# Deep ocean ROV: product brief

**Who and why**
- Marine research institutes and survey firms inspect, film and recover objects on the deep seabed from mid-size ships.
- They need a tethered, open-frame underwater vehicle that does light work as well as look.

**Work at depth**
- Rated depth: 2000 m of sea water.
- Two knots ahead. It must also move up, down and sideways without turning.
- Manipulator lifts 25 kg at full reach and grips 19 mm handles to ISO 13628-8.
- Payload: 50 kg on the vehicle's floor.
- The main cameras turn 80° left, right, up and down, with their lights.
- Instruments: scanning sonar, side-scan sonar, heading, depth, altitude and acoustic positioning.
- If power fails, the vehicle rises by itself.

**Ship and cable**
- Armoured umbilical of 16 mm with optical fibres; 2400 V, 15 kW continuous.
- One-point lift by ship's crane on a 3.25 t bow shackle, payload aboard. Allow twice the weight for snatch.
- Stowed size at most 2.5 m long, 1.05 m wide and 1.35 m high.
- At most 850 kg in air, without payload.

**Service**
- A failed electronics module is changed on board with hand tools within two hours.
- Expect salt water, knocks against the ship's side and years of use.

**Volume, cost and maker**
- Six vehicles a year.
- Factory cost: at most €400,000 each, instruments included.
- The maker is a small marine fabrication and machine shop.
- Tooling made only for this product may cost €20,000 in all.
- One welder and two machinists are available, so repeated work should use the same set-ups.

# The design

## What depth, cable and crane demand

At 2000 m the sea presses with 1025 × 9.81 × 2000 = 20.1 MPa. The crane sees 841 kg with payload and its foam, 8.25 kN at rest and 16.5 kN in a snatch. The cable gives 15 kW, so power limits the number of thrusters.

| Choice | Taken | Rejected, and why |
|---|---|---|
| Moving up and sideways | Two thrusters canted 30° | Two upright and one sideways: seven units bring the bus to 112 A × 150 V = 16.8 kW |
| Transformer | Oil-filled tank at sea pressure | Dry box: a flat top of 350 × 410 mm needs about 80 mm of aluminium at 150 MPa |
| Thruster motors | Oil-filled | Dry: the case's 5 mm wall would reach 204 MPa, near its 240 MPa yield, and the shaft seal would face 20 MPa |
| Electronics | Two dry tubes | One wider tube weighs no less, and a leak among the drives would take the cameras too |
| Arm joints | Hydraulic rams | The camera head's 24 N m electric drive is eleven times too weak for the lift |

## Weight low, foam high

The 90 kg transformer stands on the floor. Foam sits on top, so the vehicle rights itself. Two floats each hold 182 l of syntactic foam at 0.4 g/cm³. Together they lift 2 × 182 × 0.625 = 227 kg. Slabs, fillers and trim blocks add the rest. The slabs are 37 mm thick: at 30 mm they would lift 4.7 kg less, and the vehicle would no longer rise by itself.

A payload of 50 kg needs 80 l more. Two further slabs of the same outline, 75 mm thick, go between slab and float when it is carried. They come as a kit with rods 75 mm longer and eight 75 mm lengths of sleeve, which carry the nuts' pull from the floats' sleeves to the deck's posts. The kit is not drawn; the transponders' leads are cut 80 mm longer for them.

The frame is 48.3 × 3.7 mm aluminium pipe, welded. Holes at low and high points let each pipe flood.

The vehicle hangs from two cross beams. In a snatch each takes 1.70 kN m (4.13 kN × 412 mm). The frame pipe would see 316 MPa and a solid bar 40 mm wide 126 MPa, but welded 6061 bears only about 115 MPa. So the beams are solid, 45 high × 70 wide, at 72 MPa. Two 12 mm spines join them and hold a 15 mm stainless lift plate in a 16 mm slot, which its two M16 bolts draw shut.

## Six thrusters on fifteen kilowatts

Four thrusters push fore and aft. Two stand in the 280 mm gap between the floats; their 234 mm nozzles leave 23 mm each side, and pass the lift beams with 13 mm as they go in. Running together they lift; running against each other they push sideways.

Each motor gives 8 N m at 1800 rpm, or 1.5 kW, straight to a 203 mm propeller in a 206 mm bore. I count on 440 N each, still to be tested. At two knots the vehicle's drag is about 740 N (1.13 m² frontal area, coefficient 1.2). Four thrusters give 1760 N at rest, which leaves about 1 kN at most for the umbilical, as thrust falls with speed.

## Keeping the sea out of the electronics

The housing tubes have a 190 mm bore and 20 mm wall, 18 mm at the cradle seats. There the bore sees 2 × 20.1 × 113² / (113² − 95²) = 137 MPa. The end caps are 47 mm thick with their spigots and reach 104 MPa at the centre before port holes, and about twice that beside the inner port.

Modules sit on a 20 mm chassis fixed to the fore cap. Its edges pass heat to the tube through gap pads. The aft cap plugs in blind, with 1.5 mm between the dock's bodies because the sea pushes the caps inward and the warm chassis grows.

## An arm on its side, a head above it

An upright arm would fold up in front of the cameras. Laid on its side, it folds flat across the bow. Slew does the lifting; shoulder and elbow carry weight only when the arm is slewed out of level. Rams of 25/12 mm at 160 bar pull 6.0 kN and push 7.9 kN. The needs below count weights in air, with estimated arm masses.

| Axis | Needs | Has |
|---|---|---|
| Slew, level | 25 kg at 881 mm, 216 N m; arm 57 N m | 347 N m |
| Slew, 20° up | 257 N m | 279 N m |
| Shoulder, at its stop | 230 N m | 301 N m |
| Elbow, straight | 100 N m | 123 N m |
| Elbow, folded | 82 N m | 95 N m |
| Wrist | 25 kg held 100 mm off axis, 24.5 N m | 25 N m |
| Camera tilt | three 1.46 kg cameras at 148 mm, 6.4 N m, plus shelf and clamps | 24 N m |
| Camera pan | flow at two knots on one half only, 0.27 × 0.3 m: 53 N at 135 mm, 7 N m | 24 N m |

The ram pins are 12 mm: 7.9 kN in double shear gives 35 MPa. Pan and tilt have a drive each, of one kind: a torque motor, a 100:1 strain-wave reducer and two taper roller bearings. The jaw's piston pulls 2.49 kN at 60 bar.

## What the shop makes, and how

Six vehicles a year and €20,000 of tooling rule out dies. The one mould goes to the float skin, which is the same at both ends. Propellers are milled from plate, which needs no casting pattern.

| Pieces | Material | Process and what it asks |
|---|---|---|
| Side loops, bows, guard | 6061-T4 | Bent or rolled; wide radii |
| Frame pipes, lift beams | 6061-T6 | Sawn; ends coped with one hole-saw size |
| Floor, decks, tank | 5052-H32 | Laser-cut and welded; tank walls folded |
| Lift plate, lamp brackets, fingers | Stainless 316 | Laser-cut |
| Float skin | HDPE | Rotomoulded; even 5 mm wall, round corners |
| Housings, thruster cases | 6061-T6, anodised | Turned; ports milled |
| Shafts | Stainless 316 | Turned from both ends |
| Nozzle | PA6 | Turned from cast tube |
| Housing cradles | HDPE | Routed from plate |
| Arm plates, slew link | 6061-T6, anodised | Laser-cut or milled |
| Camera and thruster saddles | Acetal | Milled |

## Bought units, leads and hoses

Motors, reducers, rams, pump, valves, transformer, cameras, lamps, sonars and connectors are bought. The umbilical passes an oil-filled junction box to the tank, which feeds a 150 V bus. The head's leads hang in free loops, and fixed leads near it run close under the deck. Ten hoses reach the arm; the eight that pass the slew joint have slack for it.

## Building and opening it

Weld and paint the frame. Slide the tank in from the bow; it clears the fore posts by 42 mm a side. Then fit junction box, pump, housings, thrusters, arm and head. Floats drop over their rods, and the guard follows. For service, the fore cap comes out with its whole chassis. That takes 416 mm of travel, and the camera head stands in the way, so the head comes off first.

## Check against the brief

| Target | Verdict |
|---|---|
| 2000 m | To be tested: the tubes' wall holds on the sum (137 MPa, yield 240 MPa), but caps and screw holes need a pressure test |
| 2 knots; up, down, sideways | To be tested |
| 25 kg at full reach | To be tested: before friction the margin is 9% at the top of the slew and 2% at the wrist, and the load noses the vehicle down. Friction and pitch have to be worked out before release; if the margins go, the slew needs a bigger ram and the wrist a stronger motor |
| 19 mm handle | Met by the V seat in the fingers: it holds the bar's centre 22 mm inward of the pivot (33 mm from it in all), and the jaw shuts only at 21 mm |
| 50 kg payload | Floor not shown: 500 N × 635 mm / 4 on a 200 mm strip gives 37 MPa, and 74 MPa in a snatch, but windows narrow the strip and the tank loads the same span. Both must be counted, with the welds, before release. Buoyancy is met on the sum: the kit's two slabs lift 2 × 40 l × 0.625 = 50 kg. Trim with payload is to be tested; without the kit the vehicle may dive only without payload |
| 80° camera travel | 90° in control, stops at 93°; to be tested near straight down, where leads may brush |
| Instruments | Met: all carried |
| Rises without power | To be tested; estimated 4 kg light without payload. The umbilical's weight is not counted: floats for its lower end have to be worked out |
| 16 mm umbilical, 2400 V | Met: the termination takes 16 mm, the connectors 3 kV and two fibres |
| 15 kW | Met on the sum: everything at full would take 99 A × 150 V = 14.9 kW before transformer losses, so the controls cap thrust to hold the bus at 90 A. That is 13.5 kW and leaves 1.5 kW for losses. Four thrusters at full, with all else on, take 73 A and are not held back |
| Lift at twice the weight | To be tested: on the sum the beams reach 72 MPa at 841 kg with payload and all foam, against about 115 MPa in welded 6061. The deck's help is not counted; proof-load first. The 3.25 t shackle is met: the snatch is 1.68 t |
| Size | Met: 2263 × 940 × 1202 mm, allowed 2500 × 1050 × 1350 mm; 1234 mm high with the payload's foam |
| 850 kg | Met: 758 kg |
| Module change in two hours | To be tested; the camera head must come off first |
| Salt water, knocks, years of use | To be tested; six zinc anodes protect the frame, and polyethylene blocks amidships stand 20 mm outside the pipes |
| €400,000; €20,000 tooling | Not costed; served by one float mould, milled propellers, six equal thrusters and one kind of head drive. Quotes are needed, and a count of the welder's and machinists' hours for six a year |

The model does not yet have the water switch that this design needs.

Other trade-offs:
- With the cameras tilted up, the pilot must keep the arm down. This stays open: the slew needs its upper stop set lower, or an angle sensor and an interlock, not in the model yet.
- The head has no brake and may sag when off. If the idle gear can't hold the tilt's load, which is still to be worked out, a brake must be added.
- The laser-cut edges of painted plates are drawn square. The welder rounds them to 2 mm before painting, as the coat would wear first at a sharp edge; this also spares the crew's hands.
- Lamps, thrusters and transformer may run only briefly on deck. Thermal switches in the transformer's windings open at 100 °C and drop the 150 V contactor; the surface then opens the 2400 V one.
- Missed: nothing blocks thrusters and lamps in air. Before release, a water switch must do so, except for a timed test. Its place and its lead have to be worked out, as every port of the housings is taken. Until then the crew must lock the power off before they go near the vehicle.

design.py (build123d, millimetres) builds the pieces and their assembly, and ends with product, the parts list, where each made piece names the folder of its shop programs. Its other words: bodies: what moves as one, the first standing still; joins: how the copies of a body hold; joints: a tree, each at 0 in the pose drawn; stops: copies that meet at the end of a range; loops: pins that close a linkage; couples: gears, screws, belts and cables; cables: drawn only; order: each copy with the way it comes from, and how far; show: about six seconds of the product at work; carries: the load of its use; yearly: how many are made in a year; spec: the ratings, loads, sizes and flows of such a product; drives: what moves each axis; tools: tool points with their payload; balances: it walks, flies, swims or balances. Part 1 of 5:

FILE: design.py
"""A tethered open-frame ROV for 2000 m. x is to port, y aft, z up."""

import math
from functools import cache

from build123d import *


# Threads and fits
PITCH = {3: 0.5, 4: 0.7, 5: 0.8, 6: 1, 8: 1.25, 10: 1.5, 12: 1.75, 16: 1.5, 30: 1.5}  # M16 and M30 are the connectors' fine threads
CLEAR = {3: 3.4, 4: 4.5, 5: 5.5, 6: 6.6, 8: 9, 10: 11, 12: 13.5, 16: 17.5}
HEAD = {3: 5.5, 4: 7, 5: 8.5, 6: 10, 8: 13, 10: 16, 16: 24}
KEY = {3: 2.5, 4: 3, 5: 4, 6: 5, 8: 6, 10: 8, 12: 8, 16: 14}
WASHER, WASHER_T = {6: 12, 8: 16}, 1.6
NUT = {6: (10, 5.2), 12: (18, 10.8), 16: (24, 14.8)}
TIGHT, SLIP, BOND, RUN = 0.01, 0.04, 0.04, 0.06

# Frame: 1 1/2 inch aluminium pipe, TIG welded; it floods freely, as each pipe has a hole at its lowest and one at its highest place
PIPE, PIPE_WALL, COPE, COPE_SHORT, FLOOD = 48.3, 3.7, 48.5, 10, 8
FLOOD_WAY, LOOP_FLOOD_Y, LOOP_VENT_Y, BOW_FLOOD_AT, CROSS_VENT_X, POST_FLOOD, BAR_FLOOD = 14, 700, 520, (50, 130), -205, 35, 100  # the first: in the plates that lie on such a hole
RAIL_X, LOOP_Y, LOOP_H, LOOP_R, BUTT_GAP = 426, 890, 676, 110, 1
LOW = PIPE / 2
TOP = LOW + LOOP_H
BOW_Y, BOW_CUT = 470, 16
SLANT_Y, SLANT = -373, 13.5
SLANT_L = LOOP_H / math.cos(math.radians(SLANT))
BAR_Z = 354
BAR_FRONT = SLANT_Y + (LOW + LOOP_H / 2 - BAR_Z) * math.tan(math.radians(SLANT))
BEAM_Y, SILL_Y = 165, -535
BEAM = (45, 70)  # solid, as the whole vehicle hangs from the two beams
PLATE = 8
FLOOR_X, FLOOR_Y, FLOOR = 395, (-560, 640), PIPE + PLATE
DECK_R, DECK_Z, DECK_Y = 440, TOP - PIPE / 2 - PLATE, 150
DECK_NOTCH, DECK_NOTCH_AT = (120, 26), (30, 150)  # for cables, in the fore deck's rim
FLAT_W, FLAT_T = 50, 20
POST_X, POST_Y, FORE_POST_Y = 230, 470, -180
CROSS_Y = (SILL_Y, -BEAM_Y, POST_Y)
GIRDER_X, GIRDER_Y, GIRDER_H, GIRDER_TOP = POST_X + FLAT_T, (-240, POST_Y + FLAT_W / 2), 90, 445
GIRDER_HOLES = [(y, -25) for y in (-60, 40, 200, 340)]
SPINE_T, SPINE_Z, LIFT_T, LIFT_TOP, LIFT_EYE = 12, (660, 790), 15, 1160, 36  # lift point
LIFT_BOLTS, LIFT_BOLT_Z = (-60, 60), 755
LIFT_SLOT = LIFT_T + 1  # between the welded spines, with room for the rolled plate's thickness; the bolts draw it shut
HOOP, HOOP_Y, HOOP_TOP, HOOP_R, HOOP_RAIL = 18, 146, 1065, 40, 809
BEACON_AT, BEACON_D, BEACON_L = (367, -108), 50, 310
CAGE_D, CAGE_BORE, CAGE_T, CAGE_ROD, CAGE_R, CAGE_H = 100, 68, 5, 6, 42, 90

# Floats
FLOAT_R, FLOAT_BACK, FLOAT_CORNER, FLOAT_H, SHOULDER, SKIN = 420, 330, 140, 370, 112, 5
NOTCH_W, NOTCH_Y, NOTCH_R, NOTCH_EDGE = 170, 362, 25, 8
SLAB_T, CORE_GAP, SKIN_VENTS = 37, 2, [(x, y) for x in (-150, 150) for y in (-150, 180)]  # the sea fills the gap between skin and core
FILLER_R, FILLER_T, FILLER_NOTCH, FILLER_HOLE = 400, 46, (140, 240), 44  # foam, bonded under the slab with epoxy; it clears the deck and the posts' welds
TRIM_FOAM, TRIM_ROD_X, TRIM_ROD_L = (370, 140, 285), (-120, 120), 335  # with two such blocks aft and a thicker one forward the vehicle floats level and just rises
FORE_FOAM_T, FORE_FOAM_Y, STERN_FOAM_Y = 175, -118, (515, 656)
STERN_RODS = [(x, y - BOW_Y) for x in TRIM_ROD_X for y in STERN_FOAM_Y]
SLAB_Z = TOP + PIPE / 2
FLOAT_Z = SLAB_Z + SLAB_T
RODS, ROD_L, ROD_THREAD, ROD_IN = [(0, 262), (0, -170), (262, -30), (-262, -30)], (457, 427), 26, 22
SLEEVE_D, SLEEVE_BORE, ROD_POST_D, POST_SPIGOT = 20, 16, 30, 20
WELL_D, WELL_DEPTH, WELL_R = 56, 25, 8  # the nuts lie sunk, but for the first, which holds the transponder
PINGER_Y, PINGER_D, PINGER_L, PINGER_RING_D, PINGER_RING_Z, PINGER_SCREWS, HANGER_T = 438, 80, 200, 136, -62, (-110, -170), 5
PINGER_STAY_D, PINGER_STAYS = 6, [(-50, 28), (50, 28)]

# Bow guard and sonar; the guard bends at 2.5 diameters
GUARD, GUARD_WALL, GUARD_R, SOCKET_D, SOCKET_Y, SOCKET_L, SOCKET_PIN = 25, 4, 62.5, 32, -700, 150, 45
GUARD_Z, GUARD_KNEE, RISER, RISE = TOP + PIPE / 2 + SOCKET_D / 2, -1173, 175, 55
BRACE_DOWN, BRACE_IN = 125, 178
ANGLE_W, ANGLE_T, ANGLE_Y = 35, 4, (-1140, -855)
SONAR_BAR_Y, SONAR_BAR_Z, SONAR_BAR_X = -1068, GUARD_Z + GUARD / 2 + ANGLE_W, 445
SONAR_D, SONAR_Z, SONAR_BOOT, SONAR_WRAP, SONAR_H, SONAR_BANDS = 170, 623, 75, (120, 228), 345, (36, 127, 221)
MAST_W, MAST_H, MAST_T, MAST_Z = 60, 15, 4, (650, 928)
SONAR_Y = SONAR_BAR_Y - PLATE - MAST_H - math.sqrt((SONAR_D / 2) ** 2 - (MAST_W / 2 - MAST_T) ** 2)
BOW_LAMP_X, BOW_LAMP_PIVOT, BOW_LAMP_DIP = 290, (-1111, 709), 30
BLOCK_Y, BLOCK_L, BLOCK_S, BLOCK_SCREW, SCAN_SCREW = (-118, 158), 76, 88, 34, (-30, 22)
BLOCK_TOP_SCREW = (20, 16)  # for a tool or a cable clip
FENDER, FENDER_Z, WEIGHT_H, STRAPS = (84, 45), (58, 290), 45, (142, 186, 246, 318)

# Thrusters: z runs from the nose to the propeller, 0 at the nozzle's mouth
THRUSTER_X, THRUSTER_Z, CLAMP_Z, CANT = 310, (192, 520), -115, 30
MOTOR_D, CASE_Z, NOSE_Z, PORT_Z = 96, (-170, -10), -180, -155
STATOR_D, STATOR_Z, ROTOR_D, ROTOR_BORE, AIR_GAP = 85, (-104, -44), 56, 25, 0.8
NOSE_PCD, TAIL_SCREW_Z, LEAD_R, SPIDER_PCD, LASER_PLAY = 86, -18, 29, 76, 0.4
TAIL_LAND = 87.6  # the bore at the tail's screws: the O-ring, 87.2 across, passes their holes untouched
SPIDER_Z, SPIDER_T, SPIDER_BORE, SPIDER_D, VANE, VANES = 2, 15, 62, 214, 8, 6
PROP_D, PROP_PITCH, PROP_Z, PROP_SHAFT, BLADES, PIN_Z = 203, 175, (42, 92), 16, 4, 45
BLADE = [(r, 14 + r - r * r / 500, 7.7 - 0.045 * r) for r in range(20, 105, 7)]  # radius, chord, thickness
BLADE_NOSE, ROOT_R, HUB_D, PIN_SLOT = 1, 5.2, 54, (38, 5.2, PIN_Z + 2.5)
SPRING_D, SPRING_WIRE, SPRING_Z, SPRING_FREE = 30, 2.5, (-218, -190), 60  # holds the oil 0.45 bar above the sea
THRUSTER_CLAMP = dict(bore=MOTOR_D, stand=THRUSTER_X - POST_X - FLAT_T / 2, span=116, feet=56, width=36, size=8, ear=22, sole=12)

# Camera head: pan and tilt have two drives of one kind
HEAD_Y, TILT_Z, DIP = -820, 455, 25
DRUM_D, DRUM_L, DRUM_BORE, DRUM_FLAT, DRUM_RIM, DRUM_PORT, FLANGE_T, FLANGE_PCD = 136, 250, 84, 63, 8, -100, 8, 112
NECK_H, NECK_FOOT, NECK_SCREWS, OUT_D, OUT_FLATS, OUT_THREAD = 40, 10, [(x, y) for x in (-76, 76) for y in (-14, 14)], 25, 18, 20
PAN_Z = TILT_Z + DRUM_FLAT + NECK_H + 1
PAN_H, PAN_BOSS, PAN_PCD, PAN_PORT, PAN_OIL = DECK_Z - PAN_Z - FLANGE_T, 96, 116, 84, 28
PAN_BLEED, DRUM_OIL, DRUM_BLEED, LEAD_FLAT = (0, -30), 108, 92, 33  # the valves let the air out at the top; the leads pass the motor at a flat
HEAD_SWING, STOP_R, STOP_PIN, STOP_GROOVE = 93, 34, (8, 18), (8.4, 5)  # a pin in a groove stops each axis 3 degrees past the controller's limits
SPLINE_Z, SPLINE_PCD, CUP_Z, CUP_PCD, CUP_BORE, GEAR_TOP, MOTOR_TOP, COVER_T, DRIVE_PCD, READER_PCD = 75.4, 54, 54, 19, 10, 89, 124, 8, 70, 38
CHEEK_X, CHEEK_T, SHELF_Z, SHELF_X, SHELF_Y, SHELF_SCREWS = 137, 10, -85, 196, (-50, 90), (-30, 72)
CHEEK = [(SHELF_Y[0], SHELF_Z), (SHELF_Y[1], SHELF_Z), (94, 47), (72, 142), (-40, 140), (SHELF_Y[0], 60)]
CHEEK_BOLT, SHELF_HOLES = (-15, 118), [(x, -32) for x in range(-56, 57, 28)]
LAMP_X, LAMP_Y, LAMP_Z, LAMP_POST, LAMP_D, LAMP_BOSS, LAMP_SIDE, LAMP_L = 225, -30, (60, -41), 48, 50, 68, 30, 132
BRACKET_W, BRACKET_T, BRACKET_R, BRACKET_END, BRACKET_SCREWS = 28, 4, 6, 8, (-14, 14)
BRACKET_Z, BRACKET_SPAN, BRACKET_LEG = sum(LAMP_Z) / 2, LAMP_Z[0] - LAMP_Z[1] + 2 * LAMP_SIDE, LAMP_X + BRACKET_W / 2 - CHEEK_X - CHEEK_T
SHROUD, SHROUD_EDGE, SHROUD_BOSS, SHROUD_SCREW_Z, DISH_D, DISH_Z, DISH_BORE = 90, 3, 72, 39, 80, 20, 36
CAMERA_X, CAMERA_CLAMP_Y, CAMERA_D, CAMERA_Z, HOOD = (-140, 0, 140), 22, 76, (-50, 130), (124, 98, 34)
CAMERA_CLAMP = dict(bore=CAMERA_D, stand=55, span=92, feet=44, width=30, size=6, ear=17, sole=10)
LOW_CAMERA = (-215, -490)

# Arm: it is mounted on its side, so that shoulder and elbow fold it flat across the bow
ARM_X, ARM_Y, ARM_Z, SLEW_L, UPPER_L, FOLD = 165, -875, 120, 115, 400, 145
LINK_H, ARM_T, FORE_T, THRUST, PIVOT_D, PIN_D = 94, 10, 15, 1.1, 16, 12
GAP = LINK_H + 2 * THRUST
SLEW_RANGE, SLEW_LEVER, SLEW_LEAN = (-20, 100), 60, 65  # up and down: the ram's end stops the arm below the camera head; where the lever points with the arm level
SHOULDER_TRAVEL, SHOULDER_MIDDLE, ELBOW_MIDDLE = 90, 99, 264  # the last two: where the levers point at half travel
SPACER_AT, LUG, FORK_SPAN, FORK_FLOOR, PIN_SCREW = (-75, -48), 15, (-16, 66), -24, 28
CLEVIS_X, CLEVIS_T, CLEVIS_SCREW, BOSS_D, BOSS_SEAT = (-13, 50), 28, 35, 28, 22
RAM_CLOSED, RAM_STROKE, RAM_SPARE, RAM_EYE, RAM_PORTS = 200, 100, 0.2, 17.6, (34, 138)
EYE_BUSH = (14, 15)
FOOT_Y, FOOT_T, FOOT_BOLTS, PAD = (-540, -400), 12, [(x, y) for x in (-76, 76) for y in (-485, -420)], (180, 310)
WRIST_X, WRIST_S, WRIST_SCREWS, HAND_X = (75, 205), LINK_H - 2 * FORE_T, [(x, y) for x in (110, 185) for y in (-18, 18)], 218
HAND_D, HAND_L, HAND_BORE, HAND_DEPTH, FORK_Z, FORK_W, HAND_FLATS, HAND_SCREWS = 70, 80, 28, 30, 44, 33.2, 52, [(x, y) for x in (-24, 24) for y in (-9, 9)]
OIL_WAY_D, OIL_WAY_Y, FACE_CORD, FACE_GROOVE, FACE_RINGS = 3, 22, 1.5, (1.95, 1.15), (31, 4)  # the jaw's two oil ways and the O-rings round them
FINGER_T, FINGER_L, FINGER_PIVOT, FINGER_BORE, JAW_PIN_Z, JAW_SLOT_Z, JAW_STROKE, JAW_ROD = 8, 95, (21, 68), 10, 62.5, 46.5, 13.5, 16
FINGER_PAD, TOOTH, HANDLE_SEAT = 18, 1.5, [(31, 15), (24, 11.3), (17, 15)]  # the V grips a 19 mm handle to ISO 13628-8 before the jaw is shut

# Housings and machinery
BOTTLE_D, BOTTLE_BORE, BOTTLE_SEAL, BOTTLE_LAND, BOTTLE_X, BOTTLE_Y, BOTTLE_Z = 230, 190, 192, 30, 119, -300, 495
CAP_T, CAP_SPIGOT, CAP_PCD, PORT_PCD, PORTS, CAP_RINGS = 22, 25, 211, 130, 8, (8, 17)
INNER_PORT, POWER_PORT, SEAT_D, SEAT_W = (0, 34), 7, 226, 31  # the tube's two seats lie in the cradles and hold it lengthwise
CRADLE_X, CRADLE_Y, CRADLE_T, CRADLE_EAR = 259, (-220, 120), 30, 40
CHASSIS_W, CHASSIS_Z, CHASSIS_T, CHASSIS_FOOT, FOOT_SCREWS, CHASSIS_SCREWS = 160, (8, 372), 20, (88, 50), (-22, 0, 22), [(x, y) for x in (-36, 36) for y in (-19, 19)]
HEAT_PAD, HEAT_PAD_Z, PAD_SQUEEZE = (3, CHASSIS_T, 250), 116, 0.3  # on the chassis' edges: with 400 W the amplifiers stand about 25 K over the sea
DOCK, DOCK_FLANGE, DOCK_NOSE, DOCK_SCREWS = (56, 26, 19), 4, (44, 16, 10), [(-38, 0), (38, 0)]  # the aft cap plugs onto the chassis as it goes home
DOCK_GAP = 1.5  # between the dock's two bodies: the sea presses the caps inward, and the warm chassis grows
BOTTLE_L = 2 * CAP_SPIGOT + CHASSIS_Z[1] + 2 * DOCK[2] + DOCK_GAP
FUSES, FUSES_Z, FUSE_SCREWS, PROBE, PROBE_Y = (92, 44, 24), 50, [(-54, 0), (54, 0)], (20, 10, 8), -84
MODULE, MODULE_FOOT, MODULE_AT, MODULE_SCREWS = (76, 129, 25), 4.5, [(x, z) for z in (175, 306) for x in (-41, 41)], [(-24, -60), (24, 60)]
BOARD, BOARD_T, BOARD_Z, BOARD_HOLES, STANDOFF = (150, 86), 1.6, 64, [(x, y) for x in (-70, 70) for y in (-38, 38)], 8
BOARD_PLUGS = {"supply": (-58, 34), "valves": (28, -34), "link": (-58, -34), "amplifiers": (-22, -34), "lamps": (42, 34), "contactor": (12, 34), "leak": (-14, 34)}  # pin 1
TANK_Y, TANK, TANK_H, TANK_WALL, TANK_R, TANK_BASE, TANK_RIM, RIM_T, LID_T, GASKET = 200, (350, 410), 226, 6, 9, 15, 22, 10, 12, 1.6
TANK_BOLTS, TANK_PORTS, TANK_OIL, TANK_BLEED = [(x, y) for x in (-208, 208) for y in (-150, 150)], [(x, 160) for x in (-130, -59, 59, 130)], (0, -170), (0, 190)
LID_SCREWS = [(x, y) for x in (-186, 186) for y in (-216, -72, 72, 216)] + [(x, y) for x in (-62, 62) for y in (-216, 216)]
CORE_Y, CORE_SCREWS, RECTIFIER_Y, RECTIFIER_SCREWS = 40, [(x, y) for x in (-150, 150) for y in (-100, 100)], -160, [(-140, 0), (140, 0)]
JBOX, JBOX_AT, JBOX_WALL, JBOX_BACK, JBOX_PORT_Z = (290, 150, 70), (195, 365), 16, 22, 44
JBOX_BOLTS, JBOX_PORTS, JBOX_OIL, JBOX_BLEED, STRIP_SCREWS = [(-110, 35), (110, 35)], [(-23, 1), (-68, -1), (23, -1)], 68, 114, [(-70, 0), (70, 0)]
WINDOW_T, WINDOW_FRAME, JBOX_RING = 20, 8, (137, 67)  # a stiff frame and screws 46 apart keep the gasket squeezed against the oil's 0.5 bar
JBOX_SCREWS = [(JBOX_RING[0] * i / 3, JBOX_RING[1] * j / 3) for i in range(-3, 4) for j in (-3, -1, 1, 3) if abs(i) == 3 or abs(j) == 3]
SHUNT_Y, SHUNT_SCREWS = 342, [(0, -78), (0, 78)]
PUMP_AT, PUMP_SCREWS = (0, 560), [(x, y) for x in (-110, 110) for y in (-70, 70)]
VALVES_AT, VALVE_SCREWS = (180, -270), [(-122, 0), (122, 0)]
OILERS_AT, OILER_SCREWS = [(-312, -80), (-120, -290), (312, -80)], [(0, -70), (0, 70)]  # for tank and junction box, for the head, and for the arm alone
COMPASS_AT, COMPASS_SCREWS, COMPASS_L = (-310, -560), [(0, -38), (0, 38)], 80  # under the fore deck, far from iron and heavy currents
DEPTH_AT, ALTIMETER_AT, ALTIMETER_SCREWS = (330, 27), (300, 300), [(0, -44), (0, 44)]
THRUSTER_EARTH, CHASSIS_EARTH, TANK_EARTH, JBOX_EARTH = (-26, 0, -140), (40, 84), (-160, -160), (-85, 45)
CONNECTORS = {("junction", 0): "High-voltage", ("junction", 1): "High-voltage", ("tank", 0): "High-voltage", ("tank", 1): "Power", ("drive", "aft", POWER_PORT): "Power", ("junction", 2): "Fibre", ("control", "aft", 5): "Fibre"}
ANODES = [(x, y) for x in (-365, 365) for y in (-400, 190, 520)]
WINDOWS = [(0, -430, 120, 110), (-290, -330, 90, 170), (300, 140, 70, 120), (-290, 200, 80, 300)]

X, Y, Z = Vector(1, 0, 0), Vector(0, 1, 0), Vector(0, 0, 1)
UP = (Align.CENTER, Align.CENTER, Align.MIN)


# Features
def port_size(*key):
    """The thread of a bulkhead connector."""
    return 30 if CONNECTORS.get(key) in ("High-voltage", "Power") else 16


def polar(r, angle):
    return r * math.cos(math.radians(angle)), r * math.sin(math.radians(angle))


def circle(pcd, count, start=0):
    return [polar(pcd / 2, start + 360 * i / count) for i in range(count)]


def at(point, z=Z, x=None):
    return Location(Plane(Vector(point), x_dir=x, z_dir=z))


def outline(points, plane=Plane.XY):
    """A polygon; a third number chamfers that corner, or rounds it if it is negative."""
    with BuildSketch(plane) as sketch:
        with BuildLine():
            Polyline([p[:2] for p in points], close=True)
        make_face()
        for p in points:
            if len(p) > 2:
                corner = sketch.vertices().sort_by_distance((*p[:2], 0))[0]
                chamfer(corner, p[2]) if p[2] > 0 else fillet(corner, -p[2])
    return sketch.sketch


def section(profile):
    """The half section of a turned piece, from its diameters and their places along z."""
    return outline([(d / 2, *rest) for d, *rest in profile], Plane.XZ)


def turned(profile):
    with BuildPart() as piece:
        revolve(section(profile), Axis.Z)
    return piece.part


def tube(d, bore, length, edge=0):
    lead = (edge,) if edge else ()
    return turned([(bore, 0), (d, 0, *lead), (d, length, *lead), (bore, length)])


def boss(d, point, along, length, mode=Mode.ADD):
    with Locations(at(point, along)):
        Cylinder(d / 2, length, align=UP, mode=mode)


def drilled(d, point, along, depth):
    boss(d, point, along, depth, Mode.SUBTRACT)


def tapped(size, point, along, depth):
    """A blind thread, drilled three pitches deeper."""
    drilled(size, point, along, depth)
    drilled(size - PITCH[size], point, along, depth + 3 * PITCH[size])


def countersunk(size, point, along, depth):
    """A clearance hole for ISO 10642, whose head ends at the point."""
    rim = 1.12 * size + 0.5
    drilled(CLEAR[size], point, along, depth)
    with Locations(at(Vector(point) - Vector(along) * 0.5, along)):
        Cone(rim, CLEAR[size] / 2, rim - CLEAR[size] / 2, align=UP, mode=Mode.SUBTRACT)


def holes(d, points):
    with Locations(*points):
        Circle(d / 2, mode=Mode.SUBTRACT)


def groove(d, root, z, width):
    return [(d, z - width / 2), (root, z - width / 2), (root, z + width / 2), (d, z + width / 2)]


def bent(points, radius, d, wall=0):
    with BuildPart() as piece:
        with BuildLine() as path:
            FilletPolyline(points, radius=radius)
        with BuildSketch(Plane(points[0], z_dir=Vector(points[1]) - Vector(points[0]))):
            Circle(d / 2)
            if wall:
                Circle(d / 2 - wall, mode=Mode.SUBTRACT)
        sweep(path=path.wire())
    return piece.part


def coped(d, wall, length, copes, short=COPE_SHORT):
    """A tube or rod along z between two nodes, with hole-saw cuts and flood holes: (diameter, start, direction, depth)."""
    with BuildPart() as piece:
        with BuildSketch(Plane.XY.offset(short)):
            Circle(d / 2)
            if wall:
                Circle(d / 2 - wall, mode=Mode.SUBTRACT)
        extrude(amount=length - 2 * short)
        for cut in copes:
            drilled(*cut)
    return piece.part


def cope(z, along, d=COPE, reach=40):
    return d, Vector(0, 0, z) - Vector(along) * reach, Vector(along), 2 * reach


def flood(z, along=X):
    return FLOOD, Vector(0, 0, z) - Vector(along) * (PIPE / 2), Vector(along), PIPE_WALL + 3


# Frame
LOOP = [(BUTT_GAP / 2, 0, 0), (LOOP_Y, 0, 0), (LOOP_Y, LOOP_H, 0), (-LOOP_Y, LOOP_H, 0), (-LOOP_Y, 0, 0), (-BUTT_GAP / 2, 0, 0)]  # the butt is welded shut, but drawn with its root gap
LOOP_FLOODS = [(FLOOD, Vector(s * x, y, 0), way, PIPE_WALL + 3) for x, y, way in ((LOOP_FLOOD_Y, -PIPE / 2, Y), (LOOP_VENT_Y, LOOP_H + PIPE / 2, -Y)) for s in (-1, 1)]
BOW_COPES = [(COPE, Vector(x, 90, 0), Y, 130) for x in (-RAIL_X, RAIL_X)]
BOW_FLOODS = [(FLOOD, Vector(*polar(RAIL_X, a)) - way * (PIPE / 2), way, PIPE_WALL + 3) for a in BOW_FLOOD_AT for way in (Z, -Z)]
LEAN = Vector(0, *polar(1, -SLANT))
BEAM_COPES = [cope(0, Y), cope(2 * RAIL_X, Y)]
CROSS_COPES = BEAM_COPES + [flood(RAIL_X, -X), flood(RAIL_X + CROSS_VENT_X)]
STERN_COPES = BEAM_COPES + [flood(RAIL_X, Y), flood(RAIL_X, -Y)] + [(COPE, Vector(-40, 0, z), X, 40) for z in (0, 2 * RAIL_X)]
SLANT_COPES = [cope(0, LEAN), cope(SLANT_L, LEAN), flood(POST_FLOOD), flood(SLANT_L - POST_FLOOD)]
SIDE_BAR_L = LOOP_Y - BAR_FRONT
SIDE_BAR_COPES = [cope(0, LEAN), cope(SIDE_BAR_L, Y), flood(SIDE_BAR_L - BAR_FLOOD, Y), flood(BAR_FLOOD, -Y)]
HOOP_PATH = [(-HOOP_Y, 0, 0), (-HOOP_Y, HOOP_TOP - SLAB_Z, 0), (HOOP_Y, HOOP_TOP - SLAB_Z, 0), (HOOP_Y, 0, 0)]
HOOP_COPES = [cope(z, Y, HOOP + 0.25, 15) for z in (0, 2 * HOOP_Y)]
GUARD_TOP = Vector(0, GUARD_KNEE, GUARD_Z) + Vector(0, *polar(RISER, 180 - RISE))
GUARD_PATH = [(RAIL_X, SOCKET_Y, GUARD_Z), (RAIL_X, GUARD_KNEE, GUARD_Z), tuple(GUARD_TOP + X * RAIL_X), tuple(GUARD_TOP - X * RAIL_X), (-RAIL_X, GUARD_KNEE, GUARD_Z), (-RAIL_X, SOCKET_Y, GUARD_Z)]
GUARD_PINS = [(CLEAR[6], Vector(x - GUARD / 2, SOCKET_Y - SOCKET_PIN, GUARD_Z), X, GUARD + 3) for x in (-RAIL_X, RAIL_X)]
GUARD_VENT = (4, GUARD_TOP + Z * (GUARD / 2), -Z, GUARD_WALL + 2)
BRACE_L = math.hypot(BRACE_DOWN, BRACE_IN)
ANGLE_NOTCH = (20, Vector(ANGLE_T, ANGLE_W + 6, (ANGLE_Y[1] - ANGLE_Y[0]) / 2), -X, ANGLE_T + 2)  # a cable tie passes here
BRACE_COPES = [cope(0, Vector(-BRACE_DOWN, 0, BRACE_IN) / BRACE_L, GUARD + 0.25), cope(BRACE_L, Vector(BRACE_IN, 0, BRACE_DOWN) / BRACE_L, GUARD + 0.25)]
VERTRAN_BAR = (20, -CLAMP_Z + 60)
POST_H = DECK_Z - FLOOR
ROD_POST = [(0, 1 - PLATE), (POST_SPIGOT, 1 - PLATE, 0.5), (POST_SPIGOT, 0), (ROD_POST_D, 0, 0.5), (ROD_POST_D, PIPE, 0.5), (0, PIPE)]  # its spigot places it in the deck


def make_side_loop():
    with BuildPart() as loop:
        add(bent(LOOP, LOOP_R, PIPE, PIPE_WALL))
        for hole in LOOP_FLOODS:
            drilled(*hole)
    return loop.part


def make_ring_bow():
    with BuildPart() as bow:
        with BuildSketch(Plane.XZ.rotated((0, 0, BOW_CUT))):
            with Locations((RAIL_X, 0)):
                Circle(PIPE / 2)
                Circle(PIPE / 2 - PIPE_WALL, mode=Mode.SUBTRACT)
        revolve(axis=Axis.Z, revolution_arc=180 - 2 * BOW_CUT)
        for cut in BOW_COPES + BOW_FLOODS:
            drilled(*cut)
    return bow.part


def make_cross_pipe():
    return coped(PIPE, PIPE_WALL, 2 * RAIL_X, CROSS_COPES)


def make_lift_beam():
    with BuildPart() as beam:
        with Locations(((PIPE - BEAM[0]) / 2, 0, RAIL_X)):  # flush with the pipes below, where the deck lies
            Box(*BEAM, 2 * (RAIL_X - COPE_SHORT))
        for cut in BEAM_COPES:
            drilled(*cut)
    return beam.part


def make_stern_bar():
    return coped(PIPE, PIPE_WALL, 2 * RAIL_X, STERN_COPES)


def make_slant_post():
    return coped(PIPE, PIPE_WALL, SLANT_L, SLANT_COPES)


def make_side_bar():
    return coped(PIPE, PIPE_WALL, SIDE_BAR_L, SIDE_BAR_COPES)


def shifted(origin, points):
    return [(origin[0] + x, origin[1] + y) for x, y in points]


def make_floor_plate():
    with BuildPart() as floor:
        with BuildSketch():
            with Locations((0, sum(FLOOR_Y) / 2)):
                RectangleRounded(2 * FLOOR_X, FLOOR_Y[1] - FLOOR_Y[0], 30)
            for x, y, w, h in WINDOWS:
                with Locations((x, y)):
                    RectangleRounded(w, h, 25, mode=Mode.SUBTRACT)
            holes(8, shifted((0, TANK_Y), TANK_BOLTS) + shifted(PUMP_AT, PUMP_SCREWS) + shifted(VALVES_AT, VALVE_SCREWS) + ANODES)
            holes(6, [p for o in OILERS_AT for p in shifted(o, OILER_SCREWS)] + shifted(ALTIMETER_AT, ALTIMETER_SCREWS))
            holes(6, shifted(LOW_CAMERA, [(s * CAMERA_CLAMP["feet"] / 2, 0) for s in (-1, 1)]))
            holes(CLEAR[12], [DEPTH_AT] + [(x, FORE_FOAM_Y) for x in TRIM_ROD_X])
            holes(56, [ALTIMETER_AT])
            holes(FLOOD_WAY, [(CROSS_VENT_X, y) for y in CROSS_Y])
            holes(CLEAR[10], shifted((ARM_X, 0), FOOT_BOLTS))
        extrude(amount=PLATE)
    return floor.part


def make_arm_pad():
    with BuildPart() as pad:
        with BuildSketch():
            with Locations((0, (SILL_Y - BEAM_Y) / 2)):
                RectangleRounded(*PAD, 10)
            holes(10, FOOT_BOLTS)
        extrude(amount=FLAT_T)
    return pad.part


def deck(bow):
    with BuildPart() as plate:
        with BuildSketch():
            Circle(DECK_R)
            Rectangle(2 * DECK_R, DECK_R, align=(Align.CENTER, Align.MAX), mode=Mode.SUBTRACT)
            Rectangle(2 * DECK_R, BOW_Y - DECK_Y, align=(Align.CENTER, Align.MAX))
            if bow:
                with Locations((-DECK_R, -22), (DECK_R, -22)):  # round the slant posts
                    RectangleRounded(96, 84, 12, mode=Mode.SUBTRACT)
                holes(PAN_BOSS + 1, [(0, -HEAD_Y - BOW_Y)])
                holes(CLEAR[6], shifted((0, -HEAD_Y - BOW_Y), circle(PAN_PCD, 4, 45)))
                holes(6, [(-x, -y - BOW_Y) for x, y in shifted(COMPASS_AT, COMPASS_SCREWS)])
                for a in DECK_NOTCH_AT:
                    with Locations(polar(DECK_R, a)):
                        SlotOverall(*DECK_NOTCH, rotation=a, mode=Mode.SUBTRACT)
            holes(POST_SPIGOT + LASER_PLAY, RODS + ([] if bow else STERN_RODS))
            holes(FLOOD_WAY, [polar(RAIL_X, a) for a in BOW_FLOOD_AT])
            holes(40, [(-150, -150), (150, -150)])  # drains
        extrude(amount=PLATE)
    return plate.part


def make_fore_deck():
    return deck(True)


def make_aft_deck():
    return deck(False)


def make_rod_post():
    with BuildPart() as post:
        revolve(section(ROD_POST), Axis.Z)
        tapped(12, (0, 0, PIPE), -Z, ROD_THREAD)
        tapped(12, (0, 0, 1 - PLATE), Z, ROD_THREAD)
    return post.part


def make_fore_post():
    with BuildPart() as post:
        Box(FLAT_T, FLAT_W, POST_H, align=UP)
    return post.part


def make_aft_post():
    with BuildPart() as post:
        Box(FLAT_T, FLAT_W, POST_H, align=UP)
        for z in THRUSTER_Z:
            for s in (-1, 1):
                drilled(8, (FLAT_T / 2, 0, z - FLOOR + s * THRUSTER_CLAMP["feet"] / 2), -X, FLAT_T)
    return post.part


def girder(port):
    with BuildPart() as bar:
        with BuildSketch(Plane.XZ.offset(-GIRDER_Y[0])):
            Rectangle(FLAT_T, GIRDER_H, align=(Align.CENTER, Align.MAX))
        extrude(amount=GIRDER_Y[0] - GIRDER_Y[1])
        for y in [*CRADLE_Y, *(SHUNT_Y + v for _, v in SHUNT_SCREWS if port)]:
            tapped(8, (0, y, 0), -Z, 24)
        for y, z in GIRDER_HOLES if port else []:
            drilled(CLEAR[8], (FLAT_T / 2, y, z), -X, FLAT_T)
        for u, v in [] if port else JBOX_BOLTS:
            drilled(CLEAR[8], (FLAT_T / 2, JBOX_AT[0] + u, JBOX_AT[1] + v - GIRDER_TOP), -X, FLAT_T)
    return bar.part


def make_port_girder():
    return girder(True)


def make_starboard_girder():
    return girder(False)


def make_vertran_bar():
    with BuildPart() as bar:
        with BuildSketch():
            with Locations((VERTRAN_BAR[0] - 5, 0)):
                Rectangle(VERTRAN_BAR[1] - VERTRAN_BAR[0] + 5, FLAT_W, align=(Align.MIN, Align.CENTER))
            holes(COPE, [(0, 0)])
            holes(8, [(-CLAMP_Z + s * THRUSTER_CLAMP["feet"] / 2, 0) for s in (-1, 1)])
        extrude(amount=FLAT_T)
    return bar.part


def make_lift_spine():
    with BuildPart() as spine:
        with BuildSketch():
            end = BEAM_Y - BEAM[1] / 2 - 0.1
            half = [(end, SPINE_Z[0], -5), (end, SLAB_Z - 2), (end - 10, SLAB_Z - 2), (100, SPINE_Z[1], -15)]
            add(outline(half + [(-y, *rest) for y, *rest in reversed(half)]))
            holes(CLEAR[16], [(y, LIFT_BOLT_Z) for y in LIFT_BOLTS])
        extrude(amount=SPINE_T)
    return spine.part


GRIP_Z, GRIP_LEAN, GRIP_ENDS, GRIP_OUT = 930, 30, (-60, 260), 28  # the umbilical's termination leans aft, clear of the shackle
GRIP_SCREWS = shifted((0, GRIP_Z), circle(90, 2, -GRIP_LEAN))


def make_lift_plate():
    with BuildPart() as plate:
        with BuildSketch():
            add(outline([(-95, LIFT_BOLT_Z - 35, -20), (95, LIFT_BOLT_Z - 35, -20), (95, SPINE_Z[1], -60), (45, LIFT_TOP + 42, -39), (-45, LIFT_TOP + 42, -39), (-95, SPINE_Z[1], -60)]))
            holes(LIFT_EYE, [(0, LIFT_TOP)])  # for a 3.25 t bow shackle
            holes(CLEAR[16], [(y, LIFT_BOLT_Z) for y in LIFT_BOLTS])
            holes(10, GRIP_SCREWS)
            with Locations((0, 1050)):
                SlotOverall(110, 50, rotation=90, mode=Mode.SUBTRACT)
        extrude(amount=LIFT_T)
    return plate.part


def make_side_hoop():
    return bent(HOOP_PATH, HOOP_R, HOOP)


def make_hoop_rail():
    return coped(HOOP, 0, 2 * HOOP_Y, HOOP_COPES, 4)


def make_cage_ring():
    with BuildPart() as ring:
        with BuildSketch():
            Circle(CAGE_D / 2)
            Circle(CAGE_BORE / 2, mode=Mode.SUBTRACT)
        extrude(amount=CAGE_T)
    return ring.part


def arch(height):
    return [(-CAGE_R, 0, 0), (-CAGE_R, height, 0), (CAGE_R, height, 0), (CAGE_R, 0, 0)]


def make_inner_arch():
    return bent(arch(CAGE_H), CAGE_R - 2, CAGE_ROD)


def make_outer_arch():
    return bent(arch(CAGE_H + CAGE_ROD), CAGE_R - 2, CAGE_ROD)


def make_beacon_foot():
    with BuildPart() as foot:
        with BuildSketch():
            with Locations((22, 0)):
                RectangleRounded(96, 52, 12)
            holes(CLEAR[8], [(0, 0)])
        extrude(amount=PLATE)
    return foot.part


def make_guard_socket():
    with BuildPart() as socket:
        add(tube(SOCKET_D, GUARD + 0.4, SOCKET_L))
        drilled(CLEAR[6], (-SOCKET_D / 2, 0, SOCKET_PIN), X, SOCKET_D)
    return socket.part


def make_bow_guard():
    with BuildPart() as guard:
        add(bent([GUARD_TOP, *GUARD_PATH[2::-1]], GUARD_R, GUARD, GUARD_WALL))
        mirror(about=Plane.YZ)
        for hole in [*GUARD_PINS, GUARD_VENT]:
            drilled(*hole)
    return guard.part


def make_guard_brace():
    return coped(HOOP, 0, BRACE_L, BRACE_COPES, 0)


def make_guard_angle():
    with BuildPart() as angle:
        extrude(outline([(0, 0), (ANGLE_W, 0), (ANGLE_W, ANGLE_T), (ANGLE_T, ANGLE_T), (ANGLE_T, ANGLE_W), (0, ANGLE_W)]), ANGLE_Y[1] - ANGLE_Y[0], Z)
        drilled(*ANGLE_NOTCH)
    return angle.part


def make_sonar_bar():
    with BuildPart() as bar:
        Box(PLATE, FLAT_W, 2 * SONAR_BAR_X)
    return bar.part


def make_sonar_mast():
    with BuildPart() as mast:
        with BuildSketch():
            Rectangle(MAST_W, MAST_H, align=(Align.CENTER, Align.MIN))
            with Locations((0, MAST_T)):
                Rectangle(MAST_W - 2 * MAST_T, MAST_H, align=(Align.CENTER, Align.MIN), mode=Mode.SUBTRACT)
        extrude(amount=MAST_Z[1] - MAST_Z[0])
    return mast.part


def make_lamp_ear():
    with BuildPart() as ear:
        back, top = SONAR_BAR_Y - PLATE - BOW_LAMP_PIVOT[0], SONAR_BAR_Z + FLAT_W - 5 - BOW_LAMP_PIVOT[1]
        extrude(outline([(-24, -24, -20), (back, -24, -20), (back, top), (back - 22, top, -8), (-24, 24, -20)]), CHEEK_T, Z)
        drilled(CLEAR[8], (0, 0, CHEEK_T), -Z, CHEEK_T)
    return ear.part


# Floats: a rotomoulded skin over a core of syntactic foam blocks, into which four sleeves are glued; y points to the round end
def float_plan(inset, z=0, notch=True):
    r, back = FLOAT_R - inset, inset - FLOAT_BACK
    with BuildSketch(Plane.XY.offset(z)) as plan:
        with BuildLine():
            Polyline((-r, 0), (-r, back), (r, back), (r, 0))
            ThreePointArc((r, 0), (0, r), (-r, 0))
        make_face()
        fillet(plan.vertices().group_by(Axis.Y)[0], FLOAT_CORNER - inset)
        if notch:
            with Locations((0, NOTCH_Y - inset)):
                RectangleRounded(NOTCH_W + 2 * inset, 200, NOTCH_R + inset, align=(Align.CENTER, Align.MIN), mode=Mode.SUBTRACT)
            fillet(plan.vertices().group_by(Axis.Y)[-1], NOTCH_EDGE - inset)
    return plan.sketch


@cache
def float_body(inset, low):
    with BuildPart() as body:
        extrude(float_plan(inset, low, False), FLOAT_H - inset - low, Z)
        fillet(body.edges().group_by(Axis.Z)[-1], SHOULDER - inset)
        with BuildSketch(Plane.XY.offset(low)):
            with Locations((0, NOTCH_Y - inset)):
                RectangleRounded(NOTCH_W + 2 * inset, 200, NOTCH_R + inset, align=(Align.CENTER, Align.MIN))
        extrude(amount=FLOAT_H - low, mode=Mode.SUBTRACT)
        notch = [e for e in body.edges(Select.LAST) if e.center().Z > low + 1 and abs(e.center().X) < NOTCH_W and e.center().Y > NOTCH_Y - inset - 1]
        fillet([e for e in notch if e.geom_type != GeomType.LINE or e.center().Y > NOTCH_Y + NOTCH_R + 1], NOTCH_EDGE - inset)
        floor, top = FLOAT_H - WELL_DEPTH - inset, FLOAT_H - inset
        with Locations(*RODS[1:]):
            add(turned([(0, floor), (WELL_D + 2 * inset - 3, floor, -WELL_R - inset), (WELL_D + 2 * inset, top, inset - WELL_R), (84, top), (84, top + 1), (0, top + 1)]), mode=Mode.SUBTRACT)
    return body.part


def make_float_skin():
    with BuildPart() as skin:
        add(float_body(0, 0))
        add(float_body(SKIN, -1), mode=Mode.SUBTRACT)
        for p in RODS:
            drilled(SLEEVE_D + 1, (*p, FLOAT_H), -Z, WELL_DEPTH + SKIN + 1)
        for p in SKIN_VENTS:
            drilled(6, (*p, FLOAT_H), -Z, SKIN + 1)
    return skin.part


@cache
def make_foam_slab():
    with BuildPart() as slab:
        extrude(float_plan(0), SLAB_T, Z)
        for p in RODS:
            drilled(SLEEVE_D + 1, (*p, SLAB_T), -Z, SLAB_T)
    return slab.part


def make_deck_filler():
    with BuildPart() as filler:
        with BuildSketch():
            Circle(FILLER_R)
            Rectangle(2 * FILLER_R, FILLER_R, align=(Align.CENTER, Align.MAX), mode=Mode.SUBTRACT)
            Rectangle(2 * FILLER_R, BOW_Y - BEAM_Y - BEAM[1] / 2 - 5, align=(Align.CENTER, Align.MAX))
            with Locations((0, FILLER_NOTCH[1])):  # round the pan housing
                RectangleRounded(FILLER_NOTCH[0], FILLER_R, 15, align=(Align.CENTER, Align.MIN), mode=Mode.SUBTRACT)
            holes(FILLER_HOLE, RODS[1:] + STERN_RODS)
        extrude(amount=FILLER_T)
    return filler.part


def foam_block(thickness):
    with BuildPart() as block:
        Box(TRIM_FOAM[0], thickness, TRIM_FOAM[2], align=UP)
        for x in TRIM_ROD_X:
            drilled(14, (x, 0, TRIM_FOAM[2]), -Z, TRIM_FOAM[2])
    return block.part


def make_trim_foam():
    return foam_block(TRIM_FOAM[1])


def make_fore_foam():
    return foam_block(FORE_FOAM_T)


def make_float_core():
    with BuildPart() as core:
        add(float_body(SKIN + CORE_GAP, 0))
        for p in RODS:
            drilled(SLEEVE_D + 0.2, (*p, FLOAT_H), -Z, FLOAT_H)
    return core.part


def make_rod_sleeve():
    return tube(SLEEVE_D, SLEEVE_BORE, SLAB_T + FLOAT_H - WELL_DEPTH)


def make_hanger_sleeve():
    return tube(SLEEVE_D, SLEEVE_BORE, SLAB_T + FLOAT_H)


PINGER_BACK = PINGER_Y - PINGER_D / 2


def make_pinger_hanger():
    with BuildPart() as hanger:
        with BuildSketch():
            with Locations((0, PINGER_Y)):
                Circle(PINGER_RING_D / 2)
            with Locations((0, RODS[0][1] - 30)):
                RectangleRounded(80, PINGER_Y - RODS[0][1] + 30, 20, align=(Align.CENTER, Align.MIN))
            holes(CLEAR[12], RODS[:1])
            holes(PINGER_D - 24, [(0, PINGER_Y)])
        extrude(amount=HANGER_T)
    return hanger.part


def make_pinger_back():
    with BuildPart() as back:
        with BuildSketch():
            add(outline([(-38, 0), (-38, -PINGER_L, -10), (38, -PINGER_L, -10), (38, 0)]))
            holes(CLEAR[6], [(0, z) for z in PINGER_SCREWS])
        extrude(amount=HANGER_T)
    return back.part


def make_pinger_ring():
    with BuildPart() as ring:
        with BuildSketch():
            Circle(PINGER_RING_D / 2)
            with Locations((0, -PINGER_D / 2)):
                Rectangle(PINGER_RING_D, 40, align=(Align.CENTER, Align.MAX), mode=Mode.SUBTRACT)
            Circle(PINGER_D / 2 + 3, mode=Mode.SUBTRACT)
        extrude(amount=HANGER_T)
    return ring.part


def make_pinger_stay():
    with BuildPart() as stay:
        Cylinder(PINGER_STAY_D / 2, -PINGER_RING_Z - HANGER_T, align=UP)
    return stay.part


# Side-scan blocks and fender
def block_half(inner):
    """Half of a clamp round the side bar, which lies along z; x points away from the split."""
    with BuildPart() as half:
        with BuildSketch(Plane.XY.offset(-BLOCK_L / 2)):
            add(outline([(0.5, -BLOCK_S / 2), (BLOCK_S / 2, -BLOCK_S / 2, -5), (BLOCK_S / 2, BLOCK_S / 2, -5), (0.5, BLOCK_S / 2)]))
            holes(PIPE, [(0, 0)])
        extrude(amount=BLOCK_L)
        for y in (-BLOCK_SCREW, BLOCK_SCREW):
            drilled(CLEAR[6], (BLOCK_S / 2, y, 0), -X, BLOCK_S / 2) if inner else tapped(6, (0.5, y, 0), X, 24)
        for s in (-1, 1) if inner else ():
            tapped(6, (-SCAN_SCREW[0], -BLOCK_S / 2, s * SCAN_SCREW[1]), Y, 20)
        if not inner:
            tapped(6, (BLOCK_TOP_SCREW[0], BLOCK_S / 2, BLOCK_TOP_SCREW[1]), -Y, 18)
    return half.part


def make_inner_block():
    return block_half(True)


def make_outer_block():
    return block_half(False)


def make_fender_block():
    with BuildPart() as block:
        Box(*FENDER, FENDER_Z[1] - FENDER_Z[0], align=UP)
    return block.part


def make_trim_weight():
    with BuildPart() as weight:
        Box(*FENDER, WEIGHT_H, align=UP)
    return weight.part


# Thruster
CASE = [(77, CASE_Z[0], 0.5), (MOTOR_D, CASE_Z[0], 0.5), (MOTOR_D, CASE_Z[1], 0.5), (TAIL_LAND, CASE_Z[1], 0.5), (TAIL_LAND, TAIL_SCREW_Z - 4), (86, TAIL_SCREW_Z - 7), (86, -38), (STATOR_D + BOND, -39), (STATOR_D + BOND, STATOR_Z[0]), (81, STATOR_Z[0]), (81, -113),
        (35, -113, 0.5), (35, -125), (29, -125), (29, -128), (37 + BOND, -128), (37 + BOND, -140, 0.5), (68, -140), (68, -167), (77, -167)]
NOSE = [(6.3, -227.5), (14, -227.5), (MOTOR_D, -227.5, -40.9), (MOTOR_D, CASE_Z[0], 0.5), (77 - RUN, CASE_Z[0]), (77 - RUN, -168.6, 0.3), (66, -168.6, 0.5), (66, -196), (32, -196), (32, SPRING_Z[0]), (6.3, SPRING_Z[0])]
TAIL = [(40, -34, 0.5), (86 - SLIP, -34, 1), *groove(86 - SLIP, 81.2, -28.5, 4), (86 - SLIP, TAIL_SCREW_Z - 4), (TAIL_LAND - 0.1, TAIL_SCREW_Z - 3), (TAIL_LAND - 0.1, CASE_Z[1]), (MOTOR_D, CASE_Z[1], 0.5), (MOTOR_D, SPIDER_Z, 0.5), (SPIDER_BORE - LASER_PLAY, SPIDER_Z),
        (SPIDER_BORE - LASER_PLAY, SPIDER_Z + SPIDER_T), (HUB_D, 40), (18, 40), (18, 29), (28, 29), (28, 22, 0.5), (34, 22), (34, -22), (40, -22)]
SHAFT = [(0, -142), (12 - BOND, -142, 0.5), (12 - BOND, -128), (15 + TIGHT, -128, 0.5), (15 + TIGHT, -113.8), (20, -113.8), (20, STATOR_Z[0] - 1), (ROTOR_BORE - BOND, STATOR_Z[0] - 1, 0.5), (ROTOR_BORE - BOND, STATOR_Z[1]),
         (29, STATOR_Z[1]), (29, -40), (22, -40), (22, -34), (17 + TIGHT, -34), (17 + TIGHT, -1), (PROP_SHAFT - 0.03, 0), (PROP_SHAFT - 0.03, 95, 0.8), (0, 95)]
NOZZLE = [(SPIDER_D + LASER_PLAY, 0, -3), (234, 0, -6), (234, 45), (222, 160, -2), (210, 160, -2), (PROP_D + 3, 100), (PROP_D + 3, 42), (210, SPIDER_Z + SPIDER_T), (SPIDER_D + LASER_PLAY, SPIDER_Z + SPIDER_T)]
LEVEL_PIN = -188  # where the pin that shows the oil level bottoms in the piston
PISTON = [(0, LEVEL_PIN), (5.9, LEVEL_PIN), (5.9, SPRING_Z[1] - 5), (24, SPRING_Z[1] - 5, 0.5), (24, SPRING_Z[1]), (58, SPRING_Z[1], 0.5), (58, -185, 1), (0, -185)]
CONE = [(PROP_SHAFT + 0.1, PROP_Z[1], 0.5), (HUB_D, PROP_Z[1]), (HUB_D, 98, -10), (20, 122, -3), (WASHER[6] + 0.5, 122), (WASHER[6] + 0.5, 110), (CLEAR[6], 110), (CLEAR[6], 96), (PROP_SHAFT + 0.1, 96)]
HUB = [(0, PROP_Z[0]), (HUB_D, PROP_Z[0]), (HUB_D, PROP_Z[1]), (0, PROP_Z[1])]
PORT_SEAT, SPOT = 2.5, 28


def port_hole(point, along, depth):
    """For a bulkhead connector in a round wall: M16 x 1.5 under a spot face."""
    drilled(SPOT, point, along, PORT_SEAT)
    drilled(16, point, along, depth)


def oil_hole(point, along, depth):
    drilled(16, point, along, PORT_SEAT)
    drilled(8, point, along, depth)


def make_motor_case():
    with BuildPart() as case:
        revolve(section(CASE), Axis.Z)
        for p in circle(NOSE_PCD, 4, 45):
            tapped(4, (*p, CASE_Z[0]), Z, 12)
        for p in circle(2 * LEAD_R, 2, 90):
            drilled(9, (*p, -140), Z, 27)
        for u in circle(2, 4, 45):
            countersunk(5, Vector(*u) * (MOTOR_D / 2 - 0.35) + Z * TAIL_SCREW_Z, -Vector(*u), 7)
        port_hole((MOTOR_D / 2, 0, PORT_Z), -X, 16)
        oil_hole((0, MOTOR_D / 2, PORT_Z), -Y, 16)
        tapped(4, THRUSTER_EARTH, Z, 10)
    return case.part


def make_thruster_nose():
    with BuildPart() as nose:
        revolve(section(NOSE), Axis.Z)
        for p in circle(NOSE_PCD, 4, 45):
            drilled(12, (*p, NOSE_Z), -Z, 45)
            drilled(CLEAR[4], (*p, NOSE_Z), Z, CASE_Z[0] - NOSE_Z)
        for p in circle(17, 2):
            drilled(4, (*p, -228), Z, 10)  # lets the sea in behind the piston
    return nose.part

def make_thruster_tail():
    with BuildPart() as tail:
        revolve(section(TAIL), Axis.Z)
        for u in circle(2, 4, 45):
            tapped(5, Vector(*u) * (TAIL_LAND / 2) + Z * TAIL_SCREW_Z, -Vector(*u), 14)
        for p in circle(SPIDER_PCD, 3, 0):
            tapped(5, (*p, SPIDER_Z), -Z, 12)
    return tail.part


def make_thruster_shaft():
    with BuildPart() as shaft:
        revolve(section(SHAFT), Axis.Z)
        tapped(6, (0, 0, 95), -Z, 18)
        drilled(5, (-PROP_SHAFT / 2, 0, PIN_Z), X, PROP_SHAFT)
    return shaft.part


def make_compensator_piston():
    return turned(PISTON)


def make_compensator_spring():
    return tube(SPRING_D, SPRING_D - 2 * SPRING_WIRE, SPRING_Z[1] - SPRING_Z[0])


def make_nozzle_spider():
    with BuildPart() as spider:
        with BuildSketch() as web:
            Circle(MOTOR_D / 2)
            with PolarLocations(0, VANES):
                Rectangle(SPIDER_D, VANE, align=(Align.MIN, Align.CENTER))
            Circle(SPIDER_D / 2, mode=Mode.INTERSECT)
            fillet([v for v in web.vertices() if Vector(v).length < MOTOR_D and abs(v.Y) > 1], 6)
            holes(SPIDER_BORE, [(0, 0)])
            holes(CLEAR[5], circle(SPIDER_PCD, 3, 0))
        extrude(amount=SPIDER_T)
        for u in circle(2, 3, 60):
            tapped(4, Vector(*u) * (SPIDER_D / 2) + Z * (SPIDER_T / 2), -Vector(*u), 12)
    return spider.part


def make_nozzle():
    with BuildPart() as nozzle:
        revolve(section(NOZZLE), Axis.Z)
        for u in circle(2, 3, 60):
            countersunk(4, Vector(*u) * 116.7 + Z * (SPIDER_Z + SPIDER_T / 2), -Vector(*u), 11)
    return nozzle.part


def blade_section(r, chord, thick):
    """Two arcs between round noses, set to the pitch at radius r."""
    u, v = chord / 2 - BLADE_NOSE, thick / 2 - BLADE_NOSE
    angle = math.degrees(math.atan(PROP_PITCH / (2 * math.pi * r)))
    with BuildSketch(Plane((r, 0, sum(PROP_Z) / 2), (0, *polar(1, angle)), X)) as foil:
        with BuildLine():
            for s in (1, -1):
                ThreePointArc((-s * u, 0), (0, s * v), (s * u, 0))
        make_face()
        offset(amount=BLADE_NOSE)
    return foil.sketch


def make_propeller():
    with BuildPart() as blade:
        loft([blade_section(*row) for row in BLADE])
        Cylinder(PROP_D / 2, 2 * PROP_Z[1], align=UP, rotation=(0, 0, 180), mode=Mode.INTERSECT)
    with BuildPart() as propeller:
        revolve(section(HUB), Axis.Z)
        with PolarLocations(0, BLADES, 180 / BLADES):
            add(blade.part)
        fillet([e for e in propeller.edges().filter_by(GeomType.BSPLINE) if math.hypot(*tuple(e @ 0.5)[:2]) < HUB_D / 2 + 0.01], ROOT_R)
        drilled(PROP_SHAFT, (0, 0, PROP_Z[0]), Z, PROP_Z[1] - PROP_Z[0])
        with BuildSketch(Plane.XY.offset(PROP_Z[0])):
            SlotOverall(*PIN_SLOT[:2])  # for the drive pin
        extrude(amount=PIN_SLOT[2] - PROP_Z[0], mode=Mode.SUBTRACT)
    return propeller.part


def make_propeller_cone():
    return turned(CONE)


def clamp_half(cap, bore, stand, span, feet, width, size, ear, sole):
    """A saddle (below y = 0) or its cap round a case that lies along z; the screws close a gap of 2."""
    with BuildPart() as half:
        with BuildSketch(Plane.XY.offset(-width / 2)) as side:
            if cap:
                Circle(bore / 2 + 8)
                Rectangle(span + 2.5 * size, 2 * ear)
                fillet([v for v in side.vertices() if abs(abs(v.Y) - ear) < 0.01 and abs(v.X) < span / 2], 5.5)
                split(bisect_by=Plane.XZ.offset(-1), keep=Keep.BOTTOM)
            else:
                with Locations((0, -1)):
                    Rectangle(span + 2.5 * size, stand - 1, align=(Align.CENTER, Align.MAX))
            holes(bore, [(0, 0)])
        extrude(amount=width)
        for s in (-1, 1):
            seat = (s * span / 2, ear, 0) if cap else (s * feet / 2, sole - stand, 0)
            drilled(CLEAR[size], seat, -Y, stand)
            drilled(HEAD[size] + 2 if cap else WASHER[size] + 1, seat, Y, stand)
            if not cap:
                tapped(size, (s * span / 2, -1, 0), -Y, 4 * size)
    return half.part


def make_thruster_saddle():
    return clamp_half(False, **THRUSTER_CLAMP)


def make_thruster_cap():
    return clamp_half(True, **THRUSTER_CLAMP)


# Pan and tilt drive: the output points to -z
SPIGOT = [(DRUM_D, 0, 1), (DRUM_D, FLANGE_T, 0.5), (DRUM_BORE - 0.1, FLANGE_T), *groove(DRUM_BORE - 0.1, 79.2, 14, 4), (DRUM_BORE - 0.1, 20, 1)]
SEAT, STACK_Z, ROTOR_BEARINGS = 47 - 2 * TIGHT, 103, (91.5, 122.3)
OUT_BEARINGS, TAPER_W, SHIM, SEAL_D = (25, 29), 15, 0.5, 52  # two taper roller bearings stand back to back, their play set by the shim
CIRCLIP_Z = OUT_BEARINGS[0] - TAPER_W - SHIM - 1.2
GEAR_CASE = [(SEAL_D, 0, 0.5), *SPIGOT, (78, 20), (78, GEAR_TOP, 0.5), (62, GEAR_TOP, 0.5), (62, 85.5), (60, 85.5, 0.3), (60, SPLINE_Z), (47.5, SPLINE_Z), (47.5, 43), (SEAT, 42),
             (SEAT, OUT_BEARINGS[1]), (42, OUT_BEARINGS[1]), (42, OUT_BEARINGS[0]), (SEAT, OUT_BEARINGS[0]), (SEAT, 7, 0.3), (SEAL_D, 7)]
IDLER = [(0, -19), (OUT_D - RUN, -19, 1), (OUT_D - RUN, -2.3), (34, -2.3), (34, 0), *SPIGOT, (0, 20)]
OUT_END, FLATS_L = -13.5, CHEEK_T - 0.5  # the shaft ends short, so that its screw clamps the cheek or the neck
OUTPUT = [(0, OUT_END), (OUT_D, OUT_END, 1), *groove(OUT_D, 23.9, CIRCLIP_Z + 0.65, 1.3), (OUT_D, OUT_BEARINGS[1] + TAPER_W), (30, OUT_BEARINGS[1] + TAPER_W), (30, CUP_Z, 0.3),
          (CUP_BORE - 0.02, CUP_Z), (CUP_BORE - 0.02, CUP_Z + 3, 0.3), (0, CUP_Z + 3)]
DRIVE_CASE = [(16, GEAR_TOP), (50, GEAR_TOP), (50, 86.5), (62 - SLIP, 86.5, 0.5), (62 - SLIP, GEAR_TOP), (78, GEAR_TOP, 0.5), (78, MOTOR_TOP, 0.5), (50 + BOND, MOTOR_TOP, 0.5), (50 + BOND, STACK_Z), (47, STACK_Z), (47, 97), (19, 97, 0.3), (19, ROTOR_BEARINGS[0]), (16, ROTOR_BEARINGS[0])]
DRIVE_COVER = [(19, 122, 0.3), (50, 122, 0.5), (50, MOTOR_TOP), (78, MOTOR_TOP, 0.5), (78, MOTOR_TOP + COVER_T, 0.5), (16, MOTOR_TOP + COVER_T), (16, 127.5), (19, 127.5)]
DRIVE_SHAFT = [(0, 76), (8 - 0.02, 76, 0.5), (8 - 0.02, 86.5), (10 + TIGHT, 86.5, 0.3), (10 + TIGHT, 96.5), (12.5, 96.5), (12.5, 101), (28, 101), (28, STACK_Z), (26 - BOND, STACK_Z), (26 - BOND, 117, 0.5), (12.5, 117),
               (12.5, ROTOR_BEARINGS[1]), (10 + TIGHT, ROTOR_BEARINGS[1]), (10 + TIGHT, 133, 0.3), (8 - BOND, 133), (8 - BOND, 139, 0.5), (0, 139)]
PAN_TOP = 152
PAN_HOUSING = [(DRUM_BORE, 0, 1), (DRUM_D, 0, 0.5), (DRUM_D, PAN_H, 1), (PAN_BOSS, PAN_H), (PAN_BOSS, PAN_TOP, 2), (0, PAN_TOP), (0, PAN_TOP - FLANGE_T), (DRUM_BORE, PAN_TOP - FLANGE_T)]
DRUM = [(DRUM_BORE, -DRUM_L / 2, 1), (DRUM_D, -DRUM_L / 2, 0.5), (DRUM_D, DRUM_L / 2, 0.5), (DRUM_BORE, DRUM_L / 2, 1)]
SHROUD_PROFILE = [(DISH_D, -1), (118, -1), (118, 16), (SHROUD_BOSS, 31), (SHROUD_BOSS, 46, 1), (LAMP_D + 0.2, 46, 0.5), (LAMP_D + 0.2, 24), (DISH_BORE, 24), (DISH_BORE, DISH_Z), (DISH_D - 10, DISH_Z, -18)]
LAMP_POST_PROFILE = [(CLEAR[8], 0), (20, 0, 0.5), (20, LAMP_POST, 0.5), (CLEAR[8], LAMP_POST)]
